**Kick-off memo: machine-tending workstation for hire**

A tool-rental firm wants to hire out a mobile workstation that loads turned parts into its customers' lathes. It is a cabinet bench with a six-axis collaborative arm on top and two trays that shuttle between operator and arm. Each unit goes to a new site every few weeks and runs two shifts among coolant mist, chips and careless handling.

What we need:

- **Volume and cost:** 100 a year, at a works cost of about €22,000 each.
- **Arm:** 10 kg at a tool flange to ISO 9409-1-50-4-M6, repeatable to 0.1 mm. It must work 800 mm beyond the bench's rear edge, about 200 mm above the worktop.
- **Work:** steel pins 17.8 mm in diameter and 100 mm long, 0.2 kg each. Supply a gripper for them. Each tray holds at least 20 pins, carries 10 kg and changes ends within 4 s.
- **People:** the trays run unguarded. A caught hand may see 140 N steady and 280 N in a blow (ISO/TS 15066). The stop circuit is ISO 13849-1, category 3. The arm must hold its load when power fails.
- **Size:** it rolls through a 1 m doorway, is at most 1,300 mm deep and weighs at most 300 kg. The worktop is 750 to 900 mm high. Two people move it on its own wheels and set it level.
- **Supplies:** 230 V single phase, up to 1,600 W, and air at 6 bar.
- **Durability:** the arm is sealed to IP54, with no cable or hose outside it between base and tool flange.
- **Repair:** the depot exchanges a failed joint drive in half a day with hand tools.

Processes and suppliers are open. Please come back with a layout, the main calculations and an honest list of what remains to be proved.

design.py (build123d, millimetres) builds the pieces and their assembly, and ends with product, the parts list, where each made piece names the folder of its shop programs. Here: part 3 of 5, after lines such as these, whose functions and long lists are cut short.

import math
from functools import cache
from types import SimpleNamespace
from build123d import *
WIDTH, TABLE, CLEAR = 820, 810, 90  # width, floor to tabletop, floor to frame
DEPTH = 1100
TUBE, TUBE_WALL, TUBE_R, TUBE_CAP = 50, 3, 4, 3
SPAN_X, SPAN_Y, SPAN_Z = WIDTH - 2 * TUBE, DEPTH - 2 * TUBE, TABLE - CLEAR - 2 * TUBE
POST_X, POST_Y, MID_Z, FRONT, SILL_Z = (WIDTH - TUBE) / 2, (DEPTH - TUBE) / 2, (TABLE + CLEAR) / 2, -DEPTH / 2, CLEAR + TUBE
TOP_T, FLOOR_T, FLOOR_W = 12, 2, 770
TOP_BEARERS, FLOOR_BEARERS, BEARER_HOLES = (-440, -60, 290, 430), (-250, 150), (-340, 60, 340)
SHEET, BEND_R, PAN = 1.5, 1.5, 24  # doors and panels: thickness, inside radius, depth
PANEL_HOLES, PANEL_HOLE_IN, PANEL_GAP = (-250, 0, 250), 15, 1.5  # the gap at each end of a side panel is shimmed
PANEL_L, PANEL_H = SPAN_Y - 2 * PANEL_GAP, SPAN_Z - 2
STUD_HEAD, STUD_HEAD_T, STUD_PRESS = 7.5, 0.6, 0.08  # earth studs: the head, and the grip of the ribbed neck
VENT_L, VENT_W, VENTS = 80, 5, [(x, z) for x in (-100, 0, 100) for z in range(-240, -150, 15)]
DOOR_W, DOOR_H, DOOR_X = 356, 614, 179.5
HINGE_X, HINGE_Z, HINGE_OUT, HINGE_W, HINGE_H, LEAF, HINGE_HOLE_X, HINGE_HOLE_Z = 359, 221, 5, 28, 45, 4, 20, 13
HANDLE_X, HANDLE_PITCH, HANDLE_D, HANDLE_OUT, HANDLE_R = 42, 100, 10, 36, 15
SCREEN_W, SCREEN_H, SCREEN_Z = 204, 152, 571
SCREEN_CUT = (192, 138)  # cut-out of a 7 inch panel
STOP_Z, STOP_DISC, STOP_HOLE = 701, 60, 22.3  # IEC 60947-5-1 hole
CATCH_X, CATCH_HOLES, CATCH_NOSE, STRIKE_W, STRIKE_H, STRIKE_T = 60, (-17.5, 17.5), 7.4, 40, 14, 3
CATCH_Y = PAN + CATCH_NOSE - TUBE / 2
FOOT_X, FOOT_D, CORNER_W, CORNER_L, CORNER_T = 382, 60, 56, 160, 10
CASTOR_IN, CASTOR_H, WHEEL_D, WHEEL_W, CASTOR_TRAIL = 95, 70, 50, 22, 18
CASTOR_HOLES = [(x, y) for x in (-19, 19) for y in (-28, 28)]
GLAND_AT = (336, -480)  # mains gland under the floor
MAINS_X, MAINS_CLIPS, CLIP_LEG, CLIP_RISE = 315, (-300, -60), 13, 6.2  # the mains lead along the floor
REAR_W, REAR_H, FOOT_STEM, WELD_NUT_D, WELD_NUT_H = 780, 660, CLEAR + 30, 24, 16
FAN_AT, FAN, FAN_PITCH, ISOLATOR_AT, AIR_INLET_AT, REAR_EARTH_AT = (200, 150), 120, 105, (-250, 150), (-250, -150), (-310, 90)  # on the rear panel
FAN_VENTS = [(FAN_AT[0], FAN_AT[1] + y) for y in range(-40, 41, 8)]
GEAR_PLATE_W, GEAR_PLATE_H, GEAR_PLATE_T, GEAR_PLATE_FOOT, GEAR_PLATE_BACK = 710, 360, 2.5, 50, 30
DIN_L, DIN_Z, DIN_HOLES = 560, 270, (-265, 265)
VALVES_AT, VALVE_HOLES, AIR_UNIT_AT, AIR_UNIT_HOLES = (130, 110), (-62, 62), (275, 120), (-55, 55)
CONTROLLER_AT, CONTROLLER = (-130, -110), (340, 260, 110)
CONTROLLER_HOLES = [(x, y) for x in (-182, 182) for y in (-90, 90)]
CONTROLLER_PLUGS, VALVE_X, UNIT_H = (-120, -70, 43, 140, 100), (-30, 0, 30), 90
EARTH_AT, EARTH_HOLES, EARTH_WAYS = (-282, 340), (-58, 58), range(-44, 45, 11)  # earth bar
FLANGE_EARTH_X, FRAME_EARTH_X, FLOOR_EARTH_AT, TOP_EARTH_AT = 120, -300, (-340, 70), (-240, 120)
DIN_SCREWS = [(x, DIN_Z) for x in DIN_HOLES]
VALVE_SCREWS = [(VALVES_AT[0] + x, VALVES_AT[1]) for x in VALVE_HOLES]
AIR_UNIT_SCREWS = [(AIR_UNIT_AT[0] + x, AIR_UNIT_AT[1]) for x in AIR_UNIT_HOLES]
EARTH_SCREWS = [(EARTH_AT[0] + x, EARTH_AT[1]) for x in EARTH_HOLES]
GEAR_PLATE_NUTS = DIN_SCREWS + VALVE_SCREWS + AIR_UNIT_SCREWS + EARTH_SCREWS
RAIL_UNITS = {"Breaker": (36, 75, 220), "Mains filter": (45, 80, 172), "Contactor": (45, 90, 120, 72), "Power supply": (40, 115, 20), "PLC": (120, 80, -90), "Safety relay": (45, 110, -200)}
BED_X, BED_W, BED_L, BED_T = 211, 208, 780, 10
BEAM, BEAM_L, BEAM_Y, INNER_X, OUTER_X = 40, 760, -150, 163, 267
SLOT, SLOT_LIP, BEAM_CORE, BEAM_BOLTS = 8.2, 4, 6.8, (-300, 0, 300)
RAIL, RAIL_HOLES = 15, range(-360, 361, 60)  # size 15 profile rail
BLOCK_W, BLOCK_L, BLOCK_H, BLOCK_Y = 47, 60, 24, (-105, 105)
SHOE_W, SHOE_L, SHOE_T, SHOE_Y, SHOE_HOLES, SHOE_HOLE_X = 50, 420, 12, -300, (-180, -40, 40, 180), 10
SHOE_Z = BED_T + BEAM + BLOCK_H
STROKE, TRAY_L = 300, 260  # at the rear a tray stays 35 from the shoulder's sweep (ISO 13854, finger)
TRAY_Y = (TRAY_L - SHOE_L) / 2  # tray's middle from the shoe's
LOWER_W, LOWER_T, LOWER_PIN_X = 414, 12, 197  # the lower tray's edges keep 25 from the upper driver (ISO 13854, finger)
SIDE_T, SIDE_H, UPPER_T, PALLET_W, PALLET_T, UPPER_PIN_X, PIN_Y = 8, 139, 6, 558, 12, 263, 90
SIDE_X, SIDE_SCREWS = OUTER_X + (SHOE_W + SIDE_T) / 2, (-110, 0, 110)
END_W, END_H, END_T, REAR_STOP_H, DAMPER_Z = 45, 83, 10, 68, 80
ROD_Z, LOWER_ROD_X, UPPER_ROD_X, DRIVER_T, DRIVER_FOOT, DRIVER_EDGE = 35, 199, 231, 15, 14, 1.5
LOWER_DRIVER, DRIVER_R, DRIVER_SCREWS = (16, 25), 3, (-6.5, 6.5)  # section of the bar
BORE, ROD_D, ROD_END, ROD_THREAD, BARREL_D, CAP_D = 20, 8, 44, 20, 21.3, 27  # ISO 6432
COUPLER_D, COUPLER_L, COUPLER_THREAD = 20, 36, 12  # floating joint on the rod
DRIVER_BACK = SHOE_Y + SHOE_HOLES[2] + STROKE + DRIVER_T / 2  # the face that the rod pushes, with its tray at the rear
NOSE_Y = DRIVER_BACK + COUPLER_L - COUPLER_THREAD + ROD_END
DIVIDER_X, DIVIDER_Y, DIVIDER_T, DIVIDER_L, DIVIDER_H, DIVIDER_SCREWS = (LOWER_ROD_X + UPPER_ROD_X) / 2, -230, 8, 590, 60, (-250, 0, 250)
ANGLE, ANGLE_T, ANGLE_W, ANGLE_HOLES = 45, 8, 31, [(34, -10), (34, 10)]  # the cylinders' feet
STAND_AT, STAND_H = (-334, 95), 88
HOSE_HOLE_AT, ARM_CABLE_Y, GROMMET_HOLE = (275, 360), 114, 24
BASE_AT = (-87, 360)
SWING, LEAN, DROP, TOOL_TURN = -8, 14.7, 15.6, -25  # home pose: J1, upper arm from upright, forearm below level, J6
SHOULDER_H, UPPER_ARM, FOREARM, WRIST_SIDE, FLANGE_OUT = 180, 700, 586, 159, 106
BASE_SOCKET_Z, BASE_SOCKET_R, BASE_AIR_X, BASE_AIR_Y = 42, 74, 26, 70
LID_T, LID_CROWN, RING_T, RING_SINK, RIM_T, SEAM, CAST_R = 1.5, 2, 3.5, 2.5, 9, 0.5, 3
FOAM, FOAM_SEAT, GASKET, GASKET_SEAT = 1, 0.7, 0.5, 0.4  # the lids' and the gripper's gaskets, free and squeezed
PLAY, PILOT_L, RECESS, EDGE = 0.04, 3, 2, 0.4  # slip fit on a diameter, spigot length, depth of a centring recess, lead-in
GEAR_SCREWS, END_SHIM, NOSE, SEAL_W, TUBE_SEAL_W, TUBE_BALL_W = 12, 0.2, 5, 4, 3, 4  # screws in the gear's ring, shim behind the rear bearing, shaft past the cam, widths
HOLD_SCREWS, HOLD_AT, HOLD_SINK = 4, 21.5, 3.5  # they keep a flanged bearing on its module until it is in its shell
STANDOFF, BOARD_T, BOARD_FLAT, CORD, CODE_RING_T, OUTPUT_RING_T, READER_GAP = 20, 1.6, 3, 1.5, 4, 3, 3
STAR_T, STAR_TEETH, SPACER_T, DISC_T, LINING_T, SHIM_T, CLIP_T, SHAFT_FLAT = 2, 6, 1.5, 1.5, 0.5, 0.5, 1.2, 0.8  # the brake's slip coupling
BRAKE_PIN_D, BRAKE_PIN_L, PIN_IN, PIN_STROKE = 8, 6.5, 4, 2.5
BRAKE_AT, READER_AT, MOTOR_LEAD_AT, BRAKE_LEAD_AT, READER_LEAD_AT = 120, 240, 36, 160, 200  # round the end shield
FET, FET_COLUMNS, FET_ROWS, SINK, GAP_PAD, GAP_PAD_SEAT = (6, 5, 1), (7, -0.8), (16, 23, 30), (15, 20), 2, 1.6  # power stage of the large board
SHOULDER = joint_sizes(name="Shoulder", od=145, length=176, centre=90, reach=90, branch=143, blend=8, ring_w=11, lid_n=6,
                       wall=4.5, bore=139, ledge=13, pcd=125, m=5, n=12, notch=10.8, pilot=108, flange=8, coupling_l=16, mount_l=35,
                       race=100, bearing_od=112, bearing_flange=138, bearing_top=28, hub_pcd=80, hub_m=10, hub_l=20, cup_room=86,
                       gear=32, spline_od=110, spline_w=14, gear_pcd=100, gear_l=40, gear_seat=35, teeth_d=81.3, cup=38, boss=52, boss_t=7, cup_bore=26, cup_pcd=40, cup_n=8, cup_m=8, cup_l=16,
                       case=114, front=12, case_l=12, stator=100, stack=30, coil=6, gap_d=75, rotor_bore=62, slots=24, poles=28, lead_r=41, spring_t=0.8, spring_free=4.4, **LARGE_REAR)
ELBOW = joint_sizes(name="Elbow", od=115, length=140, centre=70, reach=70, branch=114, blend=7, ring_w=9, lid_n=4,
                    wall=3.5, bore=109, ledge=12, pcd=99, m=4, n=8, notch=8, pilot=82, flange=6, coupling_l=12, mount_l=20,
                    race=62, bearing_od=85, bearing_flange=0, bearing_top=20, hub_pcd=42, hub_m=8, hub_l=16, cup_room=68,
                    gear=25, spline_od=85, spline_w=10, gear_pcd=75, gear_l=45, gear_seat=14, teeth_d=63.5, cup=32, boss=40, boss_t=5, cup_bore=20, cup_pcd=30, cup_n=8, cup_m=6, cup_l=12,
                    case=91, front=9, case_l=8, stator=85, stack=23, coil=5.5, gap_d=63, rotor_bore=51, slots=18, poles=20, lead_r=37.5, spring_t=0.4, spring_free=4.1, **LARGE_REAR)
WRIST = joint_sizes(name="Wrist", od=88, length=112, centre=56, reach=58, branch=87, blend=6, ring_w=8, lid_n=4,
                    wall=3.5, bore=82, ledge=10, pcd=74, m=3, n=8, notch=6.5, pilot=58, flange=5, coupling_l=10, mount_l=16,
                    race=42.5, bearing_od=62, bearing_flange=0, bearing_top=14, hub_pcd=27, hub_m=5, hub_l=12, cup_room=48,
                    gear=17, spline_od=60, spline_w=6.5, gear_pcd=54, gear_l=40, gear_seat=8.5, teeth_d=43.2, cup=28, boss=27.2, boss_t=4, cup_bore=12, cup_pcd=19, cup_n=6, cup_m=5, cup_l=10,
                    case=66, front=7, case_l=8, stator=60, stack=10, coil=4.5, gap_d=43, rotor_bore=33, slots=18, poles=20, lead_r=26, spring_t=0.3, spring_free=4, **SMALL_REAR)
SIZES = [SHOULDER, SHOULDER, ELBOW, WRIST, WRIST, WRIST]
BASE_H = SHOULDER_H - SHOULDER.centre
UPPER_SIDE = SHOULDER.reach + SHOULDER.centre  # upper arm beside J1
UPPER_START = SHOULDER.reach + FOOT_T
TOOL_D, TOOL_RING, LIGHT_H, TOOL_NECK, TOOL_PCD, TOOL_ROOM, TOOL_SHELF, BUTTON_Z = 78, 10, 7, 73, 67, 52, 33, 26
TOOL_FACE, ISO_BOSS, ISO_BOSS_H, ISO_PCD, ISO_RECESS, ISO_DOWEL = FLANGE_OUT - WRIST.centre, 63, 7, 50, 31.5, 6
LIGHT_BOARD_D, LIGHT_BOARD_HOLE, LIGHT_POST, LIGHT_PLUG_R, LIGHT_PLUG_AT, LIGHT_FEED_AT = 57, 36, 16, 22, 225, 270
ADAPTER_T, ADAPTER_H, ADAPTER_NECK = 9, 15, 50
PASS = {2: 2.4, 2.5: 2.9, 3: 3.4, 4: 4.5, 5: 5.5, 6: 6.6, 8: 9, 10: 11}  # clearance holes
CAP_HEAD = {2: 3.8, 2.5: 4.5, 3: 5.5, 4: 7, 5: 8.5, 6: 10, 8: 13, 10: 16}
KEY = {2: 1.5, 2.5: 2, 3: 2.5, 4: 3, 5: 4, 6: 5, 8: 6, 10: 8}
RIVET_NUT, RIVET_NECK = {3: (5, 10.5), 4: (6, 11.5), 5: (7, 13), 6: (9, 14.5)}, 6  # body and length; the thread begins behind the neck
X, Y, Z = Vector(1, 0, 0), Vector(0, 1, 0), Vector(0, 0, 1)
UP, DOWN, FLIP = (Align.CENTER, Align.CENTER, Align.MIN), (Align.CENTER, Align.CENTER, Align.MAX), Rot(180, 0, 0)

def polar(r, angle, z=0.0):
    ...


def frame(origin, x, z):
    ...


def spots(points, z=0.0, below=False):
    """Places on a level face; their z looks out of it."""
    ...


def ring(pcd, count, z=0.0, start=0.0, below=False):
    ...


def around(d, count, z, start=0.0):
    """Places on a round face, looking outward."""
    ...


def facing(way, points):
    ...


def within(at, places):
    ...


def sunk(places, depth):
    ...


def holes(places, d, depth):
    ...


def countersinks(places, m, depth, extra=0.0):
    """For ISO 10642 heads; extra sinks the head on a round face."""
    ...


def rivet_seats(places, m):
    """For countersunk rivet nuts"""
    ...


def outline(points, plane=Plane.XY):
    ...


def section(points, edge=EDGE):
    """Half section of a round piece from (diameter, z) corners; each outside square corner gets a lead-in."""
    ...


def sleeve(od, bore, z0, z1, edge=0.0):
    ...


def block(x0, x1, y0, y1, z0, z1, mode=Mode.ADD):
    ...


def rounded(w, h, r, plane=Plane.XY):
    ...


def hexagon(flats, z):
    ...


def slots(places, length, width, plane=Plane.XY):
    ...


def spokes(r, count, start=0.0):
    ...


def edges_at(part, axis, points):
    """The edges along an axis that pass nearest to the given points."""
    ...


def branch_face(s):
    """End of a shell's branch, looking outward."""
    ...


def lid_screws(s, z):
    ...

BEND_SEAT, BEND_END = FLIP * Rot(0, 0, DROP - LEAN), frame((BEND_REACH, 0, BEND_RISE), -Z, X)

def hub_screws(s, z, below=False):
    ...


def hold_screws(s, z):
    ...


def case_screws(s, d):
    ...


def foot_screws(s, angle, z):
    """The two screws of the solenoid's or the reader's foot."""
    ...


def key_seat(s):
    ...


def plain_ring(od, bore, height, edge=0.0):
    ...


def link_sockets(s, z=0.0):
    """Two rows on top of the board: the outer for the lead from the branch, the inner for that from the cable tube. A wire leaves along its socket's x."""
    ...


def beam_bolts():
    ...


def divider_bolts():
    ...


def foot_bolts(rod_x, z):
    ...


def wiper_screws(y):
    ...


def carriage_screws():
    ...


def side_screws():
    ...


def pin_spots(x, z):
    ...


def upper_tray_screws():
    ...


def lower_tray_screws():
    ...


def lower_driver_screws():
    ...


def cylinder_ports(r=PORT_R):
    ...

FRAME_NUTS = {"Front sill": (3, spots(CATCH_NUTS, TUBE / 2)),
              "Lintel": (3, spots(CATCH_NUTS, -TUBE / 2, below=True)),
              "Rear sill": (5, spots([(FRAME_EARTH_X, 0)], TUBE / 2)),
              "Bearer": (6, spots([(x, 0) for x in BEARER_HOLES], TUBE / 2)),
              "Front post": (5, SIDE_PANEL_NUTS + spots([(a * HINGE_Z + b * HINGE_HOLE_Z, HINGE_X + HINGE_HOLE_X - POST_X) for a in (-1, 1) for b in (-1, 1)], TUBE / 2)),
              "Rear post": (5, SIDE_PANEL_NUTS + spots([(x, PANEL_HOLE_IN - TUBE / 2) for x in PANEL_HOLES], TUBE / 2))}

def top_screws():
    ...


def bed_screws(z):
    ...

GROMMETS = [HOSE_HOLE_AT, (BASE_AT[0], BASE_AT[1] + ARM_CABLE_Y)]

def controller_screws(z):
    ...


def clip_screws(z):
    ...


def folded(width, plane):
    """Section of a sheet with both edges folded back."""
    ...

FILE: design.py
def flange_stud(height, x):
    """The earth stud in a top flange, looking inward"""
    return frame((x, height / 2 - SHEET, -PANEL_HOLE_IN), -X, -Y)


def pan(width, height, studs):
    """Sheet with four flanges; its outer face is z = 0."""
    extrude(folded(width, Plane.XZ), height / 2 - BEND_R - SHEET, both=True)
    extrude(folded(height, Plane.YZ), width / 2 - BEND_R - SHEET, both=True)
    holes([flange_stud(height, side * FLANGE_EARTH_X) for side in studs], 5, SHEET)


def panel_screws():
    return [frame((side * (PANEL_L / 2 - SHEET), y, -PANEL_HOLE_IN), Z, X * -side) for side in (-1, 1) for y in PANEL_HOLES]


def make_side_panel():
    """It has a stud hole for each side of the cabinet"""
    with BuildPart() as panel:
        pan(PANEL_L, PANEL_H, (-1, 1))
        holes(panel_screws(), PASS[5] + 0.5, SHEET)
        extrude(slots(VENTS, VENT_L, VENT_W), -SHEET, mode=Mode.SUBTRACT)
    return panel.part


def make_panel_shim():
    return plain_ring(14, 6, PANEL_GAP)


def rear_screws():
    return spots([(side * (SPAN_X / 2 + PANEL_HOLE_IN), y) for side in (-1, 1) for y in PANEL_HOLES])


def fan_screws(z=0.0):
    return spots([(FAN_AT[0] + a * FAN_PITCH / 2, FAN_AT[1] + b * FAN_PITCH / 2) for a in (-1, 1) for b in (-1, 1)], z)


def make_rear_panel():
    """Comes off from outside, with the fan"""
    with BuildPart() as panel:
        extrude(rounded(REAR_W, REAR_H, 6), -SHEET)
        holes(rear_screws(), PASS[6], SHEET)
        extrude(slots(FAN_VENTS, VENT_L, VENT_W), -SHEET, mode=Mode.SUBTRACT)
        holes(fan_screws(), PASS[4], SHEET)
        holes(spots([ISOLATOR_AT, AIR_INLET_AT]), STOP_HOLE, SHEET)
        holes(spots([REAR_EARTH_AT]), 5, SHEET)
    return panel.part


def door_hinge_screws(side, z=0.0):
    return spots([(side * (HINGE_X - HINGE_HOLE_X - DOOR_X), a * HINGE_Z + b * HINGE_HOLE_Z) for a in (-1, 1) for b in (-1, 1)], z)


def handle_screws(side):
    return spots([(side * (HANDLE_X - DOOR_X), y * HANDLE_PITCH / 2) for y in (-1, 1)], -SHEET, below=True)


def door(side):
    with BuildPart() as leaf:
        pan(DOOR_W, DOOR_H, [side])
        holes(door_hinge_screws(side) + handle_screws(side), PASS[5], SHEET)
        if side < 0:
            extrude(rounded(*SCREEN_CUT, 1, Plane.XY.shift_origin((0, SCREEN_Z - MID_Z))), -SHEET, mode=Mode.SUBTRACT)
            holes([Pos(0, STOP_Z - MID_Z)], STOP_HOLE, SHEET)
    return leaf.part


def make_left_door():
    return door(-1)


def make_right_door():
    return door(1)


def make_handle():
    half = HANDLE_PITCH / 2
    with BuildPart() as handle:
        with BuildLine(Plane.YZ):
            FilletPolyline((-half, 0), (-half, HANDLE_OUT), (half, HANDLE_OUT), (half, 0), radius=HANDLE_R)
        with BuildSketch():
            with Locations((0, -half)):
                Circle(HANDLE_D / 2)
        sweep()
        holes(spots([(0, -half), (0, half)], below=True), 5, 12)
    return handle.part


def hinge_leaf(fixed):
    """The pin runs along y, above the origin; the fixed leaf lies toward +x and has the outer knuckles."""
    side, third = (1 if fixed else -1), HINGE_H / 4
    pin = frame((0, 0, HINGE_OUT), X, Y)
    with BuildPart() as leaf:
        extrude(rounded(HINGE_W - 2, HINGE_H, 2, Plane.XY.shift_origin((side * (HINGE_W / 2 + 1), 0))), LEAF)
        with Locations(pin):
            Cylinder(HINGE_OUT - 0.3, HINGE_H)
        for y0, y1 in [(-third - 0.05, third + 0.05)] if fixed else [(-HINGE_H, -third), (third, HINGE_H)]:
            block(-HINGE_OUT - 0.5, HINGE_OUT + 0.5, y0, y1, 0, 3 * HINGE_OUT, Mode.SUBTRACT)
        with Locations(pin):
            Cylinder(2 if fixed else 2.05, HINGE_H, mode=Mode.ADD if fixed else Mode.SUBTRACT)
        countersinks(spots([(side * HINGE_HOLE_X, y * HINGE_HOLE_Z) for y in (-1, 1)], LEAF), 5, LEAF)
    return leaf.part


def make_hinge_frame_leaf():
    return hinge_leaf(True)


def make_hinge_door_leaf():
    return hinge_leaf(False)


def make_door_catch():
    """Slides in its slots until the poles touch the strike"""
    half = CATCH_NOSE - 0.8
    with BuildPart() as catch:
        extrude(rounded(46, 2 * half, 3), 3)
        block(-12, 12, -half, half, 0, 13)
        block(-10, 10, -CATCH_NOSE, 0, 2, 11)
        extrude(slots([Pos(x, 0) * Rot(0, 0, 90) for x in CATCH_HOLES], 6, 3.5), 3, mode=Mode.SUBTRACT)
    return catch.part


def make_door_strike():
    with BuildPart() as strike:
        extrude(rounded(STRIKE_W, STRIKE_H, 2), STRIKE_T)
    return strike.part


def make_touchscreen():
    with BuildPart() as screen:
        extrude(rounded(SCREEN_W, SCREEN_H, 5), 6)
        chamfer(screen.edges().group_by(Axis.Z)[-1], 1.5)
        extrude(rounded(156, 94, 1, Plane.XY.offset(6)), -0.3, mode=Mode.SUBTRACT)
        holes(spots([(12 - SCREEN_W / 2, y) for y in (26, 36, 46)], 6), 4, 1)  # status lamps
        extrude(rounded(SCREEN_CUT[0] - 1, SCREEN_CUT[1] - 1, 3), -30)
    return screen.part


def make_screen_clamp():
    with BuildPart() as clamp:
        block(-8, 8, 0, 6, -16, 0)
    return clamp.part


def make_stop_button_body():
    with BuildPart() as body:
        revolve(section([(0, -13), (22, -13), (22, 0), (29.5, 0), (29.5, 11), (18.3, 11), (18.3, 5), (0, 5)], 1), Axis.Z)
    return body.part


def make_stop_button_head():
    with BuildPart() as head:
        revolve(sleeve(40, 0, 20, 39), Axis.Z)
        fillet(head.edges().filter_by(GeomType.CIRCLE).sort_by(Axis.Z)[-1], 9)
        revolve(sleeve(18.2, 0, 10, 20), Axis.Z)
    return head.part


def make_stop_button_contacts():
    with BuildPart() as contacts:
        block(-15, 15, -15, 15, -19, -13)
        for x in (-10, 0.3):
            block(x, x + 9.7, -19, 19, -47, -19)
    return contacts.part


def make_stop_disc():
    with BuildPart() as disc:
        revolve(sleeve(STOP_DISC, STOP_HOLE, 0, 1), Axis.Z)
    return disc.part


def make_foot():
    with BuildPart() as foot:
        revolve(section([(0, 13), (FOOT_D - 2, 13), (FOOT_D - 2, 17), (24, 34), (16, 34), (16, FOOT_STEM), (0, FOOT_STEM)], 1), Axis.Z)
        extrude(hexagon(17, 34), 8)
    return foot.part


def make_foot_pad():
    with BuildPart() as pad:
        revolve(sleeve(FOOT_D, 0, 0, 13, 1.5), Axis.Z)
    return pad.part


AXLE = frame((0, CASTOR_TRAIL, WHEEL_D / 2 - CASTOR_H), Y, X)


def make_castor_fork():
    low = AXLE.position.Z - 7
    with BuildPart() as fork:
        extrude(outline([(-17, -11), (19, -11), (CASTOR_TRAIL + 8, low + 6), (CASTOR_TRAIL + 5, low), (CASTOR_TRAIL - 7, low)], Plane.YZ), WHEEL_W / 2 + 2.5, both=True)
        block(-WHEEL_W / 2 - 0.3, WHEEL_W / 2 + 0.3, -40, 40, -CASTOR_H, -14, Mode.SUBTRACT)
        extrude(rounded(52, 70, 5), -2.5)
        Cylinder(20, 11, align=DOWN)
        with Locations(AXLE):
            Cylinder(4, WHEEL_W + 16)
        holes(spots(CASTOR_HOLES), PASS[6], 3)
    return fork.part


def make_castor_wheel():
    with BuildPart() as wheel:
        revolve(sleeve(WHEEL_D, 8.2, -WHEEL_W / 2, WHEEL_W / 2), Axis.Z)
        fillet(wheel.edges().filter_by(GeomType.CIRCLE).group_by(SortBy.RADIUS)[-1], 4)
    return wheel.part


def make_mains_gland():
    """Gland with a long bend guard, which ends just under the frame."""
    with BuildPart() as gland:
        revolve(section([(9.5, 10), (25, 10), (25, 0), (34, 0), (34, -8), (28, -8), (28, -52), (31, -52), (31, -66), (9.5, -66)], 1.5), Axis.Z)
    return gland.part


# ================================================================ bought units in the cabinet
def make_grommet():
    with BuildPart() as grommet:
        revolve(section([(19, 2), (30, 2), (30, 0), (GROMMET_HOLE, 0), (GROMMET_HOLE, -TOP_T), (GROMMET_HOLE + 1, -TOP_T), (GROMMET_HOLE - 1, -TOP_T - 3), (19, -TOP_T - 3)], 0), Axis.Z)
    return grommet.part


def make_earth_lug():
    with BuildPart() as lug:
        Cylinder(5, 1, align=UP)
        block(-2.5, 2.5, 0, 16, 0, 1)
        block(-4, 4, 8, 16, 0, 5)
        holes([Pos(0, 0, 1)], 5.3, 1)
    return lug.part


def make_earth_bar():
    with BuildPart() as bar:
        block(-65, 65, -6, 6, 0, 8)
        holes(spots([(x, 0) for x in EARTH_HOLES], 8), PASS[4], 8)
        with Locations(*spots([(x, 0) for x in EARTH_WAYS], 8)):
            Cylinder(3, 3, align=UP)
    return bar.part


def make_cable_clip():
    with BuildPart() as clip:
        block(0, CLIP_LEG + 5, -5, 5, 0, 2.4)
        with Locations(frame((0, 0, CLIP_RISE), Z, Y)):
            Cylinder(CLIP_RISE, 10)
            Cylinder(5, 10, mode=Mode.SUBTRACT)
        holes([Pos(CLIP_LEG, 0, 2.4)], 4.4, 2.4)
    return clip.part


def make_controller():
    w, d, h = CONTROLLER
    with BuildPart() as box:
        extrude(rounded(w, d, 6), h)
        block(-w / 2 - 22, w / 2 + 22, -d / 2 + 20, d / 2 - 20, 0, 2)
        holes(spots(CONTROLLER_HOLES, 2), PASS[5], 2)
        block(-130, 130, -d / 2, 4 - d / 2, 30, 80, Mode.SUBTRACT)  # terminal bay
        with Locations(*spots([(x, 90) for x in CONTROLLER_PLUGS], h)):
            Cylinder(11, 20, align=UP)
    return box.part

def make_gear_plate():
    """Upright plate for switchgear and valves; its face is z = 0 and its foot reaches back."""
    t = GEAR_PLATE_T
    with BuildPart() as plate:
        extrude(outline([(0, 0), (GEAR_PLATE_H, 0), (GEAR_PLATE_H, -t), (t, -t), (t, -GEAR_PLATE_FOOT), (0, -GEAR_PLATE_FOOT)], Plane.YZ), GEAR_PLATE_W / 2, both=True)
        fillet(edges_at(plate, Axis.X, [(0, t, -t)]), t)
        fillet(edges_at(plate, Axis.X, [(0, 0, 0)]), 2 * t)
        holes(facing(Y, [(x, t, -GEAR_PLATE_BACK) for x in BEARER_HOLES]), PASS[6], t)
        rivet_seats(spots(GEAR_PLATE_NUTS), 4)
    return plate.part


def make_din_rail():
    """EN 60715 top-hat rail, 35 x 7.5."""
    half = [(13.5, 0), (13.5, 6.5), (17.5, 6.5), (17.5, 7.5), (12.5, 7.5), (12.5, 1)]
    with BuildPart() as rail:
        extrude(outline(half + [(-y, z) for y, z in half[::-1]], Plane.YZ), DIN_L / 2, both=True)
        holes(spots([(x, 0) for x in DIN_HOLES], 1), PASS[4], 1)
    return rail.part


def rail_unit(name):
    """A unit that clips on the rail, with a row of terminals above and below its nose."""
    width, depth, *_ = RAIL_UNITS[name]
    with BuildPart() as unit:
        block(-width / 2, width / 2, -UNIT_H / 2, UNIT_H / 2, 4, depth - 18)
        block(-width / 2, width / 2, -23, 23, 4, depth)
        block(-width, width, -17.5, 17.5, 6.5, 7.5, Mode.SUBTRACT)
        block(-width, width, -16.7, 16.7, 4, 6.5, Mode.SUBTRACT)
    return unit.part


def make_breaker():
    return rail_unit("Breaker")


def make_mains_filter():
    return rail_unit("Mains filter")


def make_contactor():
    return rail_unit("Contactor")


def make_power_supply():
    return rail_unit("Power supply")


def make_safety_relay():
    return rail_unit("Safety relay")


def make_plc():
    return rail_unit("PLC")


def make_valve_block():
    with BuildPart() as valves:
        block(-70, 70, -30, 30, 0, 4)
        block(-52, 52, -30, 30, 0, 24)
        for x in VALVE_X:
            block(x - 9, x + 9, -55, 30, 24, 52)
        holes(spots([(x, 0) for x in VALVE_HOLES], 4), PASS[4], 4)
    return valves.part


def make_air_unit():
    """Shut-off valve and filter regulator; behind them a check valve for the gripper, and a regulator and a soft-start dump valve for the trays."""
    with BuildPart() as unit:
        block(-62, 62, -15, 15, 0, 4)
        block(-46, 46, -20, 20, 0, 46)
        with Locations(frame((0, -85, 25), X, Y)):
            Cylinder(16, 140, align=UP)
        with Locations((0, 0, 46)):
            Cylinder(18, 14, align=UP)
        holes(spots([(x, 0) for x in AIR_UNIT_HOLES], 4), PASS[4], 4)
    return unit.part


def make_air_inlet():
    with BuildPart() as inlet:
        revolve(section([(6, -20), (22, -20), (22, 0), (28, 0), (28, 6), (12, 6), (12, 26), (6, 26)], 0.8), Axis.Z)
    return inlet.part


def make_isolator():
    with BuildPart() as switch:
        revolve(section([(0, -45), (21, -45), (21, -14), (22, -14), (22, 0), (48, 0), (48, 6), (0, 6)], 0.8), Axis.Z)
        block(-5, 5, -20, 20, 6, 24)
    return switch.part


def make_fan():
    with BuildPart() as fan:
        extrude(rounded(FAN, FAN, 6), -25)
        holes([Pos()], FAN - 6, 25)
        Cylinder(21, 25, align=DOWN)
        with Locations(*[p * Pos(0, 0, -12) * Rot(35, 0, 0) for p in spokes(38, 7)]):
            Box(39, 22, 1.5)
        holes(within(Pos(-FAN_AT[0], -FAN_AT[1]), fan_screws()), 4, 25)
    return fan.part


# ================================================================ standard parts
def make_cap_screw(d, length):
    with BuildPart() as screw:
        revolve(section([(0, -length), (d, -length), (d, 0), (CAP_HEAD[d], 0), (CAP_HEAD[d], d), (0, d)], 0), Axis.Z)
        extrude(hexagon(KEY[d], d), -0.55 * d, mode=Mode.SUBTRACT)
    return screw.part


def make_countersunk_screw(d, length):
    with BuildPart() as screw:
        revolve(section([(0, -length), (d, -length), (d, -0.62 * d), (2.24 * d, 0), (0, 0)], 0), Axis.Z)
        extrude(hexagon(0.8 * KEY[d], 0), -0.45 * d, mode=Mode.SUBTRACT)
    return screw.part


def make_nut(d, flats, height):
    with BuildPart() as nut:
        extrude(hexagon(flats, 0), height)
        holes([Pos(0, 0, height)], d, height)
    return nut.part


def make_rivet_nut(m):
    """Drawn before it is set, without the collar that folds behind the wall"""
    body, length = RIVET_NUT[m]
    with BuildPart() as nut:
        revolve(section([(m + 0.6, 0), (body + 3, 0), (body, -1.5), (body, -length), (m, -length), (m, -RIVET_NECK), (m + 0.6, -RIVET_NECK)], 0), Axis.Z)
    return nut.part


def make_set_screw(d, length):
    with BuildPart() as screw:
        revolve(section([(0, -length), (d - 0.7, -length), (d, 0.35 - length), (d, 0), (0, 0)], 0), Axis.Z)
        extrude(hexagon(d / 2, 0), -d / 2, mode=Mode.SUBTRACT)
    return screw.part


def make_stud(d, length):
    """A clinch stud: the ribbed neck is pressed into the sheet, and the head behind the sheet takes the nut's pull. The ribs are drawn plain"""
    with BuildPart() as stud:
        revolve(section([(0, -STUD_HEAD_T), (STUD_HEAD, -STUD_HEAD_T), (STUD_HEAD, 0), (d + STUD_PRESS, 0), (d + STUD_PRESS, SHEET), (d, SHEET),
                         (d, length - 0.6), (d - 1.2, length), (0, length)], 0), Axis.Z)
    return stud.part


def make_dowel(d, length):
    with BuildPart() as dowel:
        revolve(sleeve(d, 0, 0, length, 0.3), Axis.Z)
    return dowel.part


def make_o_ring(bore):
    with BuildPart() as seal:
        Torus((bore + CORD) / 2, CORD / 2)
    return seal.part


# ================================================================ where each copy stands, in the order of assembly
PLACES, BODIES, JOINS, JOINTS, STOPS, EARTH_LUGS = {}, {"frame": []}, [], [], [], {}


def place(name, body, *places):
    """Adds copies of a piece to a body, and gives their names."""
    first = len(PLACES.setdefault(name, []))
    PLACES[name] += places
    names = [f"{name}-{first + k + 1}" for k in range(len(places))]
    BODIES.setdefault(body, []).extend(names)
    return names


def join(these, those, how):
    JOINS.extend([a, b, how] for a in these for b in those)
    return these


def way(at, direction=Z):
    return (at * Pos(direction)).position - at.position


def point(at, *p):
    return (at * Pos(*p)).position


def put(names, source, travel):
    return [{"put": names, "from": source, "travel": travel}]


def group(name, steps, source, travel):
    return [{"group": name, "steps": steps}, *put(["@" + name], source, travel)]


def fit(name, body, places, travel):
    """Places screws, pins or nuts, and puts each in along its own axis."""
    steps = {}
    for copy, at in zip(place(name, body, *places), places):
        key = tuple(round(v, 4) + 0.0 for v in way(at))
        steps.setdefault(key, {"put": [], "from": way(at), "travel": travel})["put"].append(copy)
    return list(steps.values())


def caps(d, length, body, places, travel=0):
    return fit(f"Cap screw M{d}x{length}", body, places, travel or length + 20)


def flush(d, length, body, places, travel=0):
    return fit(f"Countersunk screw M{d}x{length}", body, places, travel or length + 20)


def joint(name, kind, on, moves, at, axis, **words):
    JOINTS.append({"name": name, "type": kind, "on": on, "moves": moves, "at": at, "axis": axis, **words})


def rivet_nuts(m, wall, places):
    steps = fit(f"Rivet nut M{m}", "frame", places, 30)
    join([nut for step in steps for nut in step["put"]], wall, "crimp")
    return steps


def earth_lug(name, body, at):
    EARTH_LUGS[name] = (body, at)
    return fit("Earth lug", body, [at], 20)


def earth_stud(name, sheet, body, at, thickness=SHEET):
    """The nut clamps the lug and the bare sheet against the stud's head; at lies on the sheet's inner face."""
    stud = join(place("Stud M5x10", body, at * Pos(0, 0, -thickness)), sheet, "press")
    return put(stud, -way(at), 20) + earth_lug(name, body, at) + fit("Nut M5", body, [at * Pos(0, 0, 1)], 20)


def weld_frame():
    low, high, across = CLEAR + TUBE / 2, TABLE - TUBE / 2, Rot(0, 0, 90)
    sills = place("Front sill", "frame", Pos(0, -POST_Y, low)) + place("Rear sill", "frame", Pos(0, POST_Y, low))
    heads = place("Lintel", "frame", Pos(0, -POST_Y, high)) + place("Head tube", "frame", Pos(0, POST_Y, high))
    lower, upper = (join(place("Side tube", "frame", Pos(-POST_X, 0, z) * across, Pos(POST_X, 0, z) * across), ends, "weld") for z, ends in ((low, sills), (high, heads)))
    steps = [{"put": sills[:1]}, *put(lower, Z, 60), *put(sills[1:], Y, 60)]
    steps += put(join(place("Bearer", "frame", *[Pos(0, y, low) for y in FLOOR_BEARERS]), lower, "weld"), Z, 60)
    for b, sill_tube, head in zip((-1, 1), sills, heads):
        posts = place("Front post" if b < 0 else "Rear post", "frame", *[frame((a * POST_X, b * POST_Y, MID_Z), Z * a * b, Y * b) for a in (-1, 1)])
        steps += put(join(posts, [sill_tube, head], "weld"), Y * b, 60) + put([head], Z, 60)
        for a in (-1, 1):
            for z, tube in ((low, sill_tube), (high, head)):
                steps += put(join(place("Tube cap", "frame", frame((a * (WIDTH / 2 - TUBE_CAP), b * POST_Y, z), Z, X * a)), [tube], "weld"), X * a, 20)
            plate = join(place("Corner plate", "frame", corner(a, b)), [sill_tube], "weld")
            nut = join(place("Weld nut", "frame", corner(a, b) * Pos(0, 0, CORNER_T)), plate, "weld")
            steps += group(plate[0].lower() + " with its nut", [{"put": plate}, *put(nut, Z, 20)], -Z, 40)
    steps += put(upper, Z, 60)
    steps += put(join(place("Bearer", "frame", *[Pos(0, y, high - TOP_T) for y in TOP_BEARERS]), upper, "weld"), Z, 80)
    for name, (m, places) in FRAME_NUTS.items():
        for k, at in enumerate(PLACES[name], 1):
            steps += rivet_nuts(m, [f"{name}-{k}"], within(at, places))
    return steps


def corner(a, b):
    return Pos(a * FOOT_X, b * POST_Y, CLEAR - CORNER_T) * Rot(0, 0, 90 + 90 * b)


def fit_feet():
    steps = []
    for at in [corner(a, b) for b in (-1, 1) for a in (-1, 1)]:
        castor, floor = at * Pos(0, CASTOR_IN, 0), at * Pos(0, 0, CORNER_T - CLEAR)
        steps += put(place("Castor fork", "frame", castor) + place("Castor wheel", "frame", castor * AXLE), -Z, 80)
        steps += caps(6, 10, "frame", within(castor, spots(CASTOR_HOLES, -2.5, below=True)), 90)
        foot = [{"put": place("Foot", "frame", floor) + place("Foot pad", "frame", floor)}, *put(place("Thin nut M16", "frame", at * FLIP), Z, 50)]
        steps += group(f"foot {len(PLACES['Foot'])}", foot, -Z, 120)
    return steps


GEAR = frame((0, FLOOR_BEARERS[1] - GEAR_PLATE_BACK, SILL_Z + FLOOR_T), X, -Y)
REAR = frame((0, DEPTH / 2 + SHEET, MID_Z), -X, Y)
DOORS = {side: frame((side * DOOR_X, FRONT, MID_Z), X, -Y) for side in (-1, 1)}
TOP = Pos(0, 0, TABLE)


def fill_cabinet():
    deck = SILL_Z + FLOOR_T
    panel = place("Floor panel", "frame", Pos(0, 0, SILL_Z))
    floor = [{"put": panel}, *earth_stud("floor", panel, "frame", Pos(*FLOOR_EARTH_AT, deck) * Rot(0, 0, -90), FLOOR_T),
             *put(place("Cable clip", "frame", *spots([(MAINS_X, y) for y in MAINS_CLIPS], deck)), Z, 20), *caps(4, 10, "frame", clip_screws(deck + 2.4)),
             *fit("Nut M4", "frame", [p * FLIP for p in clip_screws(SILL_Z)], 20), *put(place("Controller", "frame", Pos(*CONTROLLER_AT, deck)), Z, 20),
             *caps(5, 10, "frame", controller_screws(deck + 2), 150), *fit("Nut M5", "frame", [p * FLIP for p in controller_screws(SILL_Z)], 20)]
    steps = [{"group": "floor", "steps": floor}, {"put": ["@floor"], "path": [Z * 20, X * 900]}]
    steps += put(place("Mains gland", "frame", Pos(*GLAND_AT, SILL_Z)), -Z, 160) + fit("Gland nut M25", "frame", [Pos(*GLAND_AT, deck)], 30)
    plate, rail = place("Gear plate", "frame", GEAR), place("Din rail", "frame", GEAR * Pos(0, DIN_Z))
    gear = [{"put": plate}, *rivet_nuts(4, plate, within(GEAR, spots(GEAR_PLATE_NUTS))), *put(rail + place("Earth bar", "frame", GEAR * Pos(*EARTH_AT)), -Y, 20),
            *caps(4, 12, "frame", within(GEAR, spots(DIN_SCREWS, 1))), *caps(4, 20, "frame", within(GEAR, spots(EARTH_SCREWS, 8)))]
    gear += put(place("Valve block", "frame", GEAR * Pos(*VALVES_AT)) + place("Air unit", "frame", GEAR * Pos(*AIR_UNIT_AT)), -Y, 130)
    gear += caps(4, 16, "frame", within(GEAR, spots(VALVE_SCREWS + AIR_UNIT_SCREWS, 4)), 130)
    steps += group("switchgear", gear, X, 800)
    for name, (_, _, *along) in RAIL_UNITS.items():
        steps += put(join(place(name, "frame", *[GEAR * Pos(x, DIN_Z) for x in along]), rail, "snap"), -Y, 30)
    steps += caps(6, 16, "frame", spots([(x, FLOOR_BEARERS[0]) for x in BEARER_HOLES], deck), 700)
    steps += caps(6, 20, "frame", spots([(x, FLOOR_BEARERS[1]) for x in BEARER_HOLES], deck + GEAR_PLATE_T), 700)
    inside = REAR * Pos(0, 0, -SHEET)
    panel = place("Rear panel", "frame", REAR)
    rear = [{"put": panel}, *earth_stud("rear", panel, "frame", inside * Pos(*REAR_EARTH_AT) * Rot(0, 180, 0)),
            *put(place("Fan", "frame", inside * Pos(*FAN_AT)), -Y, 40), *caps(4, 10, "frame", within(REAR, fan_screws())),
            *put(place("Isolator", "frame", REAR * Pos(*ISOLATOR_AT)) + place("Air inlet", "frame", REAR * Pos(*AIR_INLET_AT)), Y, 60),
            *fit("Panel nut M22", "frame", within(inside, spots([ISOLATOR_AT, AIR_INLET_AT], below=True)), 60)]
    for side, name in ((-1, "left wall"), (1, "right wall")):
        wall = frame((side * WIDTH / 2, 0, MID_Z), Y * side, X * side)
        panel = place("Side panel", "frame", wall)
        steps += group(name, [{"put": panel}, *earth_stud(name, panel, "frame", wall * flange_stud(PANEL_H, side * FLANGE_EARTH_X))], X * side, 50)
        steps += put(place("Panel shim", "frame", *sunk(within(wall, panel_screws()), SHEET + PANEL_GAP)), X * side, 40) + caps(5, 16, "frame", within(wall, panel_screws()))
    lug = Pos(FRAME_EARTH_X, POST_Y, SILL_Z) * Rot(0, 0, -90)
    steps += earth_lug("frame", "frame", lug) + caps(5, 12, "frame", [lug * Pos(0, 0, 1)])
    steps += group("rear wall", rear, Y, 80) + caps(5, 16, "frame", within(REAR, rear_screws()))
    top, lug = place("Tabletop", "frame", TOP), TOP * Pos(*TOP_EARTH_AT, -TOP_T) * FLIP
    steps += group("table", [{"put": top}, *earth_lug("table", "frame", lug), *caps(5, 8, "frame", [lug * Pos(0, 0, 1)])], Z, 30) + flush(6, 25, "frame", within(TOP, top_screws()))
    return steps + put(join(place("Grommet", "frame", *spots(GROMMETS, TABLE)), top, "snap"), Z, 30)


def hang_door(side):
    body, at = ("left door" if side < 0 else "right door"), DOORS[side]
    leaf = place(body.capitalize(), body, at)
    strikes = join(place("Door strike", body, *[at * Pos(side * (CATCH_X - DOOR_X), end * ((DOOR_H - STRIKE_H) / 2 - SHEET), -PAN) for end in (-1, 1)]), leaf, "weld")
    steps = [{"put": leaf}, *put(strikes, Y, 20), *earth_stud(body, leaf, body, at * flange_stud(DOOR_H, side * FLANGE_EARTH_X)),
             *put(place("Handle", body, at * Pos(side * (HANDLE_X - DOOR_X), 0)), -Y, 20), *caps(5, 10, body, within(at, handle_screws(side)), 40)]
    if side < 0:
        screen, stop = at * Pos(0, SCREEN_Z - MID_Z), at * Pos(0, STOP_Z - MID_Z, 1)
        steps += put(place("Touchscreen", body, screen), -Y, 80)
        steps += put(place("Screen clamp", body, *[screen * Rot(0, 0, a) * Pos(x, (SCREEN_CUT[1] - 1) / 2, -SHEET) for a in (0, 180) for x in (-60, 60)]), Y, 40)
        steps += put(place("Stop disc", body, stop * Pos(0, 0, -1)), -Y, 50) + put(place("Stop button body", body, stop) + place("Stop button head", "stop button", stop), -Y, 60)
        steps += fit("Panel nut M22", body, [stop * Pos(0, 0, -1 - SHEET) * FLIP], 40) + put(place("Stop button contacts", body, stop), Y, 40)
    seats, fixing = [Pos(side * CATCH_X, CATCH_Y - POST_Y, MID_Z + end * SPAN_Z / 2) * Rot(0, 90 + 90 * end, 0) for end in (-1, 1)], []
    catches = place("Door catch", "frame", *seats)  # on sill and lintel; the upper one takes the push on the stop button
    for catch, strike, seat in zip(catches, strikes, seats):
        fixing += [{"put": [catch], "path": [way(seat) * 10, Y * -80]}, *caps(3, 16, "frame", within(seat, spots([(x, 0) for x in CATCH_HOLES], 3)))]
        STOPS.append({"joint": body, "at": 0, "between": [strike, catch]})
    hinges = [frame((side * HINGE_X, FRONT, MID_Z + z), X * side, -Y) for z in (-HINGE_Z, HINGE_Z)]
    for hinge in hinges:
        steps += put(place("Hinge frame leaf", "frame", hinge) + place("Hinge door leaf", body, hinge), -Y, 50)
    steps += flush(5, 12, body, within(at, door_hinge_screws(side, LEAF)), 60) + fit("Nut M5", body, [at * p * FLIP for p in door_hinge_screws(side, -SHEET)], 60)
    joint(body, "hinge", "frame", body, (side * HINGE_X, FRONT - HINGE_OUT, MID_Z + HINGE_Z), Z * side, range=[0, 180], holds_by=[catches[0], strikes[0]])
    if side < 0:
        joint("stop", "slide", body, "stop button", point(stop, 0, 0, 10), Y, range=[0, 5])
    return fixing + group(body + " leaf", steps, -Y, 80) + flush(5, 16, "frame", [h * Pos(HINGE_HOLE_X, y * HINGE_HOLE_Z, LEAF) for h in hinges for y in (-1, 1)])


def build_beam(side, x, tray):
    """A beam with its rail, two carriages and a shoe. The lower tray stands at the rear."""
    at = TOP * Pos(side * x, BEAM_Y, BED_T)
    rail = at * Pos(0, 0, BEAM)
    shoe = TOP * Pos(side * x, SHOE_Y + STROKE * (tray == "lower tray"), SHOE_Z) * Rot(0, 0, 90 - 90 * side)
    steps = [{"put": place("Beam", "frame", at * frame((0, 0, BEAM / 2), X, Y))}, *put(place("Nut strip", "frame", rail * Pos(0, 0, -SLOT_LIP)), Y, BEAM_L + 20)]
    for y in BEAM_BOLTS:
        steps += put(place("Slot nut", "frame", at * Pos(0, y, SLOT_LIP)), Y, BEAM_L)
    steps += put(place("Rail", "frame", rail), Z, 30) + caps(4, 20, "frame", within(rail, spots([(0, y) for y in RAIL_HOLES], RAIL - 5.3)))
    for slider in within(shoe, spots([(0, y) for y in BLOCK_Y], -BLOCK_H)):
        carriage = [{"put": place("Carriage", tray, slider)}]
        for end in (-1, 1):
            carriage += put(place("Carriage wiper", tray, slider * Pos(0, end * (BLOCK_L / 2 - 1))), way(shoe, Y * end), 10)
        steps += group(f"carriage {len(PLACES['Carriage'])}", carriage + caps(2, 6, tray, within(slider, wiper_screws(BLOCK_L / 2))), way(shoe, Y), BEAM_L)
    return steps + put(place("Shoe", tray, shoe), Z, 20) + caps(5, 12, tray, sunk(within(shoe, carriage_screws()), 7))


def beam_end(side, x, end):
    return TOP * frame((side * x, BEAM_Y + end * BEAM_L / 2, BED_T), X * -end, Y * end)


TRAYS = {"lower tray": INNER_X, "upper tray": OUTER_X}
CYLINDERS = [TOP * frame((x, NOSE_Y, ROD_Z), Z, -Y) for x in (LOWER_ROD_X, UPPER_ROD_X)]


def build_guides(side):
    word, bed = ("Left" if side < 0 else "Right"), TOP * Pos(side * BED_X, BEAM_Y) * Rot(0, 0, 90 - 90 * side)
    steps = [{"put": place(word + " bed", "frame", bed)}]
    if side > 0:
        for at, x, tray, out in zip(CYLINDERS, (LOWER_ROD_X, UPPER_ROD_X), TRAYS, (0, STROKE)):
            barrel, coupler = place("Cylinder barrel", "frame", at), at * Pos(0, 0, out + ROD_END - COUPLER_THREAD)
            driver = TOP * (Pos(x, DRIVER_BACK - LOWER_DRIVER[1] / 2) if tray == "lower tray" else Pos(0, DRIVER_BACK - DRIVER_T / 2 - out))
            drive = [{"put": place("Cylinder foot", "frame", TOP * frame((x, NOSE_Y, BED_T), -Y, -X))}, *put(barrel + place("Cylinder rod", tray, at * Pos(0, 0, out)), Y, 800)]
            drive += fit("Nose nut M22", "frame", [at * Pos(0, 0, ANGLE_T)], 450) + fit("Flow control", "frame", within(at, cylinder_ports()), 30)
            drive += put(join(place("Cylinder switch", "frame", at * Pos(0, 0, -33), at * Pos(0, 0, -33 - STROKE)), barrel, "snap"), Z, 40)
            steps += group(f"drive of the {tray}", drive, Z, 130) + caps(5, 16, "frame", within(bed, foot_bolts(x, BED_T + ANGLE_T)), 130)
            steps += put(place("Thin nut M8", tray, coupler * FLIP), -Y, 50) + put(place("Rod coupler", tray, coupler), -Y, 50)
            steps += put(place(tray.split()[0].capitalize() + " driver", tray, driver), -Y, 50)
        steps += put(place("Divider", "frame", TOP * Pos(DIVIDER_X, DIVIDER_Y, BED_T)), Z, 130) + flush(4, 20, "frame", within(bed, divider_bolts()))
    for tray, x in TRAYS.items():
        steps += group(f"{word.lower()} beam of the {tray}", build_beam(side, x, tray), X * side * (1 if x > BED_X else -1), 120)
    steps += flush(6, 20, "frame", within(bed, beam_bolts()))
    for k, (tray, x) in enumerate(TRAYS.items()):
        for end in (-1, 1) if side > 0 else (1,):
            at = beam_end(side, x, end)
            plate = place("End plate" if side > 0 else "Rear stop", "frame", at)
            if side > 0:
                seat = at * Pos(0, DAMPER_Z - BED_T) * FLIP
                damper = place("Damper", "frame", seat)
                steps += [{"group": plate[0].lower(), "steps": [{"put": plate}, *put(damper, Y * end, 40), *fit("Thin nut M12", "frame", [seat], 30)]},
                          {"put": ["@" + plate[0].lower()], "path": [Y * end * 40, Z * 130]}]
                STOPS.append({"joint": tray, "at": STROKE * (k - (end < 0)), "between": [f"Shoe-{3 + k}", *damper]})
            else:
                steps += put(plate, Y, 30)
            steps += caps(8, 20, "frame", [at * Pos(0, BEAM / 2, END_T - 5)], 300)
    return group(word.lower() + " guides", steps, Z, 130)


def fit_guides():
    return build_guides(-1) + build_guides(1) + caps(8, 20, "frame", bed_screws(TABLE + BED_T), 130)


def build_trays():
    steps = flush(5, 16, "upper tray", spots([(OUTER_X + x, SHOE_Y + SHOE_HOLES[2]) for x in (-SHOE_HOLE_X, SHOE_HOLE_X)], TABLE + SHOE_Z + SHOE_T + 7), 40)
    lower = TOP * Pos(0, SHOE_Y + TRAY_Y + STROKE, SHOE_Z + SHOE_T)
    steps += group("lower tray plate", [{"put": place("Lower tray", "lower tray", lower)}, *fit("Tray pin", "lower tray", within(lower, pin_spots(LOWER_PIN_X, LOWER_T)), 30),
                                        *fit("Nut M6", "lower tray", [lower * p * FLIP for p in pin_spots(LOWER_PIN_X, 0)], 20)], Z, 60)
    steps += flush(5, 20, "lower tray", within(lower, lower_tray_screws() + lower_driver_screws()))
    for side in (-1, 1):
        post = TOP * Pos(side * SIDE_X, SHOE_Y + TRAY_Y, SHOE_Z) * Rot(0, 0, 90 - 90 * side)
        steps += put(place("Tray post", "upper tray", post), X * side, 140) + flush(5, 16, "upper tray", within(post, side_screws()), 140)
    upper = TOP * Pos(0, SHOE_Y + TRAY_Y, SHOE_Z + SIDE_H)
    plate, pins = place("Upper tray", "upper tray", upper), place("Pallet pin", "upper tray", *within(upper, pin_spots(UPPER_PIN_X, UPPER_T)))
    steps += group("upper tray plate", [{"put": plate}, *put(join(pins, plate, "press"), Z, 20)], Z, 20) + flush(4, 16, "upper tray", within(upper, upper_tray_screws()))
    steps += put(join(place("Pallet", "upper tray", upper * Pos(0, 0, UPPER_T)), plate, "rests"), Z, 40)
    for (tray, x), span in zip(TRAYS.items(), ([-STROKE, 0], [0, STROKE])):
        joint(tray, "slide", "frame", tray, (x, SHOE_Y - span[0], TABLE + BED_T + BEAM + RAIL / 2), Y, range=span)
    return steps + put(place("Box stand", "frame", TOP * Pos(*STAND_AT)), Z, 260) + put(place("Button box", "frame", TOP * Pos(*STAND_AT, STAND_H)), Z, 200)


# Each shell's frame: origin at the seam, z toward the lid, x along the branch
BASE = TOP * Pos(*BASE_AT)
BASE_SOCKET = BASE * around(2 * BASE_SOCKET_R, 1, BASE_SOCKET_Z, 90)[0]
ARM = BASE * Rot(0, 0, SWING)
ALONG_UPPER, ALONG_FORE = way(Rot(0, LEAN, 0)), way(Rot(0, DROP, 0), X)
AT_J2 = Z * SHOULDER_H
AT_J3 = AT_J2 + ALONG_UPPER * UPPER_ARM
AT_J4 = AT_J3 + ALONG_FORE * FOREARM
SHELLS = within(ARM, [frame(Z * BASE_H, -Y, Z),
                      frame(AT_J2 - Y * SHOULDER.reach, ALONG_UPPER, -Y),
                      frame(AT_J3 - Y * (UPPER_SIDE - ELBOW.centre), -ALONG_UPPER, -Y),
                      frame(AT_J4 - Y * (WRIST_SIDE - WRIST.reach), -ALONG_FORE, Y),
                      frame(AT_J4 - Y * WRIST_SIDE + X * WRIST.centre, Y, -X),
                      frame(AT_J4 - Y * WRIST_SIDE + X * (WRIST.centre + WRIST.reach) - Z * WRIST.centre, -X, Z)])
MODULES = [at * Rot(0, 0, -DROP * (i == 3)) for i, at in enumerate(SHELLS)]
UPPER = ARM * frame(AT_J2 - Y * UPPER_SIDE + ALONG_UPPER * UPPER_START, -Y, ALONG_UPPER)
BEND = ARM * frame(AT_J3 - Y * (UPPER_SIDE - ELBOW.centre), ALONG_FORE, Y)
FORE = BEND * BEND_END
TOOL = SHELLS[5] * Rot(0, 0, TOOL_TURN) * FLIP
TOOL_BOARD = TOOL * Pos(0, 0, TOOL_SHELF) * FLIP
LIGHT_BOARD = TOOL_BOARD * Pos(0, 0, BOARD_T + LIGHT_POST)
ADAPTER = TOOL * Pos(0, 0, TOOL_FACE)
GRIP = ADAPTER * Pos(0, 0, ADAPTER_H)
SHOULDER_SEAT = branch_face(SHOULDER) * Rot(0, 0, -LEAN)
OUTPUTS = [ARM * Pos(0, 0, BASE_H), SHELLS[0] * SHOULDER_SEAT, BEND * BEND_SEAT, SHELLS[4] * branch_face(WRIST), SHELLS[5] * branch_face(WRIST), SHELLS[5]]
AXES = ["base", "shoulder", "elbow", "wrist 1", "wrist 2", "wrist 3"]
LINKS = ["frame", "shoulder link", "upper arm", "forearm", "wrist link 1", "wrist link 2", "hand"]
CARRIES_MOTOR, CARRIES_OUTPUT = [LINKS[k] for k in (1, 2, 2, 3, 4, 5)], [LINKS[k] for k in (0, 1, 3, 4, 5, 6)]
HOUSED_IN = ["Shoulder shell-1", "Shoulder shell-2", "Elbow shell-1", "Forearm shell-1", "Wrist shell-1", "Wrist shell-2"]
HOME, HALF_RANGE = [SWING, -LEAN, LEAN - DROP - 90, -DROP, -90, TOOL_TURN], [175, 175, 160, 175, 175, 175]  # from the middle of each range


def link_plugs(body, sockets):
    return [name for k, at in enumerate(sockets) for name in place(("Link connector", "Return connector", "Bus connector")[k % 3], body, at)]

def build_module(i):
    """Motor, gear, output bearing, brake, encoders and board of one joint."""
    s, at, out, axis = SIZES[i], MODULES[i], OUTPUTS[i], AXES[i]
    fixed, turned, spun, back = CARRIES_MOTOR[i], CARRIES_OUTPUT[i], axis + " rotor", way(MODULES[i])

    def part(name, body, where=at):
        return place(f"{s.name} {name}", body, where)

    def rear(name, body, z):
        return place(f"{s.rear} {name}", body, at * Pos(0, 0, z))

    def behind(names):
        return put(names, back, s.length)

    def before(names):
        return put(names, -back, s.length)

    def bearing(z):
        return behind(join(rear("ball bearing inner", spun, z), shaft, "press") + rear("ball bearing outer", fixed, z))

    def lined_disc(word, z, lining_z):
        disc = rear("drive disc", spun, z)
        return group(f"{axis} {word} disc", [{"put": disc}, *put(join(rear("lining", spun, lining_z), disc, "glue"), back * math.copysign(1, lining_z - z), 20)], back, s.length)

    case, shaft, flange, tube = part("motor case", fixed), part("input shaft", spun), part("output flange", turned, out), part("cable tube", turned, out)
    steps = [{"put": case}, *behind(join(part("stator", fixed), case, "glue")), *bearing(s.head_z)]
    steps += group(axis + " shaft", [{"put": shaft}, *behind(join(part("rotor", spun), shaft, "glue")), *bearing(s.tail_z),
                                     *before(join(rear("tube seal", spun, s.cam_z - NOSE), shaft, "press"))], back, s.length)
    shield, bush = part("end shield", fixed), place(f"{s.rear} lead bush", fixed, at * Pos(polar(s.lead_r, MOTOR_LEAD_AT, s.shield_z)))
    steps += behind(rear("bearing shim", fixed, s.tail_z + s.ball_w))
    steps += behind(shield) + flush(3, s.case_l, fixed, sunk(within(at, case_screws(s, s.case)), 0.2)) + behind(join(bush, shield, "snap"))
    steps += before(join(rear("shaft seal", fixed, s.gear_top), case, "press")) + [{"put": place(s.key, spun, at * key_seat(s)), "path": [way(at, X) * 4, back * -30]}]
    steps += before(join(part("wave generator", spun), shaft, "glue")) + before(join(rear("nose circlip", spun, s.cam_z - CLIP_T), shaft, "snap"))
    steps += before(part("circular spline", fixed)) + before(part("mounting ring", fixed))
    hub, pilot = part("bearing inner ring", turned, out), part("centring bush", turned, out)
    cup = group(axis + " cup", [{"put": part("bearing outer ring", fixed) + hub}, *before(join(pilot, hub, "glue")), *behind(part("flexspline", turned, out)),
                                *caps(s.cup_m, s.cup_l, turned, within(out, ring(s.cup_pcd, s.cup_n, s.bearing_top + s.boss_t)), 60)], -back, s.length)
    screws = caps(s.m, s.gear_l, fixed, within(at, ring(s.gear_pcd, GEAR_SCREWS, s.gear_seat, below=True)))
    steps += screws + cup + caps(3, 16, fixed, within(at, hold_screws(s, s.over_heads + HOLD_SINK))) if s.bearing_flange else cup + screws
    steps += before(flange) + caps(s.hub_m, s.hub_l, turned, within(out, hub_screws(s, -PILOT_L, below=True)))
    steps += before(join(part("seam seal", fixed, at * Pos(0, 0, SEAM)), [HOUSED_IN[i]], "press"))
    steps += behind(rear("tube bearing inner", turned, s.shaft_end - TUBE_BALL_W) + join(rear("tube bearing outer", spun, s.shaft_end - TUBE_BALL_W), shaft, "glue"))
    steps += before(join(tube, pilot, "glue"))
    steps += behind(rear("spacer", spun, s.tail_z + s.ball_w)) + lined_disc("lower", s.deck - DISC_T, s.deck) + behind(rear("catch plate", spun, s.star_z))
    steps += lined_disc("upper", s.spring_z - DISC_T, s.star_z + STAR_T) + behind(part("wave spring", spun, at * Pos(0, 0, s.spring_z)))
    steps += behind(rear("shim", spun, s.clip_z - SHIM_T)) + behind(join(rear("circlip", spun, s.clip_z), shaft, "snap"))
    brake, reader = (at * Rot(0, 0, angle) * Pos(s.deck_r, 0, s.deck) for angle in (BRAKE_AT, READER_AT))
    plunger, pin = (place(name, axis + " brake pin", brake * Pos(-PIN_IN, 0, z)) for name, z in (("Brake plunger", 0), ("Brake pin", -BRAKE_PIN_L)))
    steps += group(axis + " solenoid", [{"put": place("Brake solenoid", fixed, brake) + plunger}, *before(join(pin, plunger, "glue"))], back, s.length)
    steps += behind(join(rear("motor encoder ring", spun, s.clip_z + CLIP_T), shaft, "glue")) + behind(place("Encoder reader", fixed, reader))
    steps += caps(2.5, 8, fixed, within(at, foot_screws(s, BRAKE_AT, s.deck + 4) + foot_screws(s, READER_AT, s.deck + 4)))
    steps += behind(join(rear("output encoder ring", turned, s.shaft_end), tube, "glue")) + fit("Standoff", fixed, within(at, ring(2 * s.deck_r, 3, s.deck, 60)), 40)
    board, top = rear("drive board", fixed, s.board_z), s.board_z + BOARD_T
    motor, *signals = (at * Rot(0, 0, angle) * Pos(s.deck_r, 0, s.board_z) * FLIP for angle in (MOTOR_LEAD_AT, BRAKE_LEAD_AT, READER_LEAD_AT))
    below, above = place("Motor connector", fixed, motor) + place("Signal connector", fixed, *signals), link_plugs(fixed, within(at, link_sockets(s, top)))
    below += place("Bulk capacitor", fixed, *[at * Pos(polar(s.deck_r, angle, s.board_z)) * FLIP for angle in s.cans])
    fitted = [{"put": board}, *before(join(below, board, "solder")), *behind(join(above, board, "solder"))]
    if s.rear == "Large":
        fets, over = place("Power transistor", fixed, *within(at, spots([(x, y) for y in FET_ROWS for x in FET_COLUMNS], top))), at * Pos(sum(FET_COLUMNS) / 2, FET_ROWS[1], s.sink_z)
        sink, pads = part("heat sink", fixed, over), place("Gap pad", fixed, over * Pos(0, 0, -GAP_PAD), over * Pos(0, 0, s.sink_h))
        join(pads, sink, "glue")
        fitted += behind(join(fets, board, "solder")) + behind(join(pads[:1], fets, "glue")) + behind(sink) + behind(pads[1:])
    steps += group(axis + " board", fitted, back, 30)
    joint(axis, "hinge", LINKS[i], LINKS[i + 1], point(at, 0, 0, s.bearing_top - 5), back, range=[-HALF_RANGE[i] - HOME[i], HALF_RANGE[i] - HOME[i]])
    joint(spun, "hinge", fixed, spun, point(at, 0, 0, s.floor), back)
    joint(axis + " brake", "slide", fixed, axis + " brake pin", point(brake, -PIN_IN, 0, 12), back, range=[0, PIN_STROKE])
    return steps + caps(3, 6, fixed, within(at, ring(2 * s.deck_r, 3, s.board_z + BOARD_T, 60)))


def dowel(s, at, body, link):
    """The pin that clocks a flange on its link."""
    return put(join(place(f"Dowel {s.m}x{2 * s.m + 2}", body, *within(at, ring(s.pcd, 1, -1.5 * s.m, 180 / s.n))), link, "press"), way(at), 30)


def couple(i, link):
    """A module is screwed by its output flange to the link beside it."""
    s, out = SIZES[i], OUTPUTS[i]
    return [*dowel(s, out, CARRIES_OUTPUT[i], link), *group(AXES[i] + " module", build_module(i), way(out), 30),
            *caps(s.m, s.coupling_l, CARRIES_OUTPUT[i], within(out, ring(s.pcd, s.n, s.flange)), s.length + 10)]


def close(i):
    """A module is drawn against its shell's ledge, and the lid goes on."""
    s, at, body = SIZES[i], MODULES[i], CARRIES_MOTOR[i]
    steps = caps(s.m, s.mount_l, body, within(at, ring(s.pcd, s.n, s.ledge_top, 180 / s.n)), s.length)
    for name, z in (("lid gasket", s.end), ("lid", s.end + FOAM_SEAT), ("lid ring", s.length - RING_T)):
        steps += put(place(f"{s.name} {name}", body, at * Pos(0, 0, z)), way(at), 30)
    return steps + caps(2.5, 8, body, within(at, lid_screws(s, s.length - RING_SINK)))
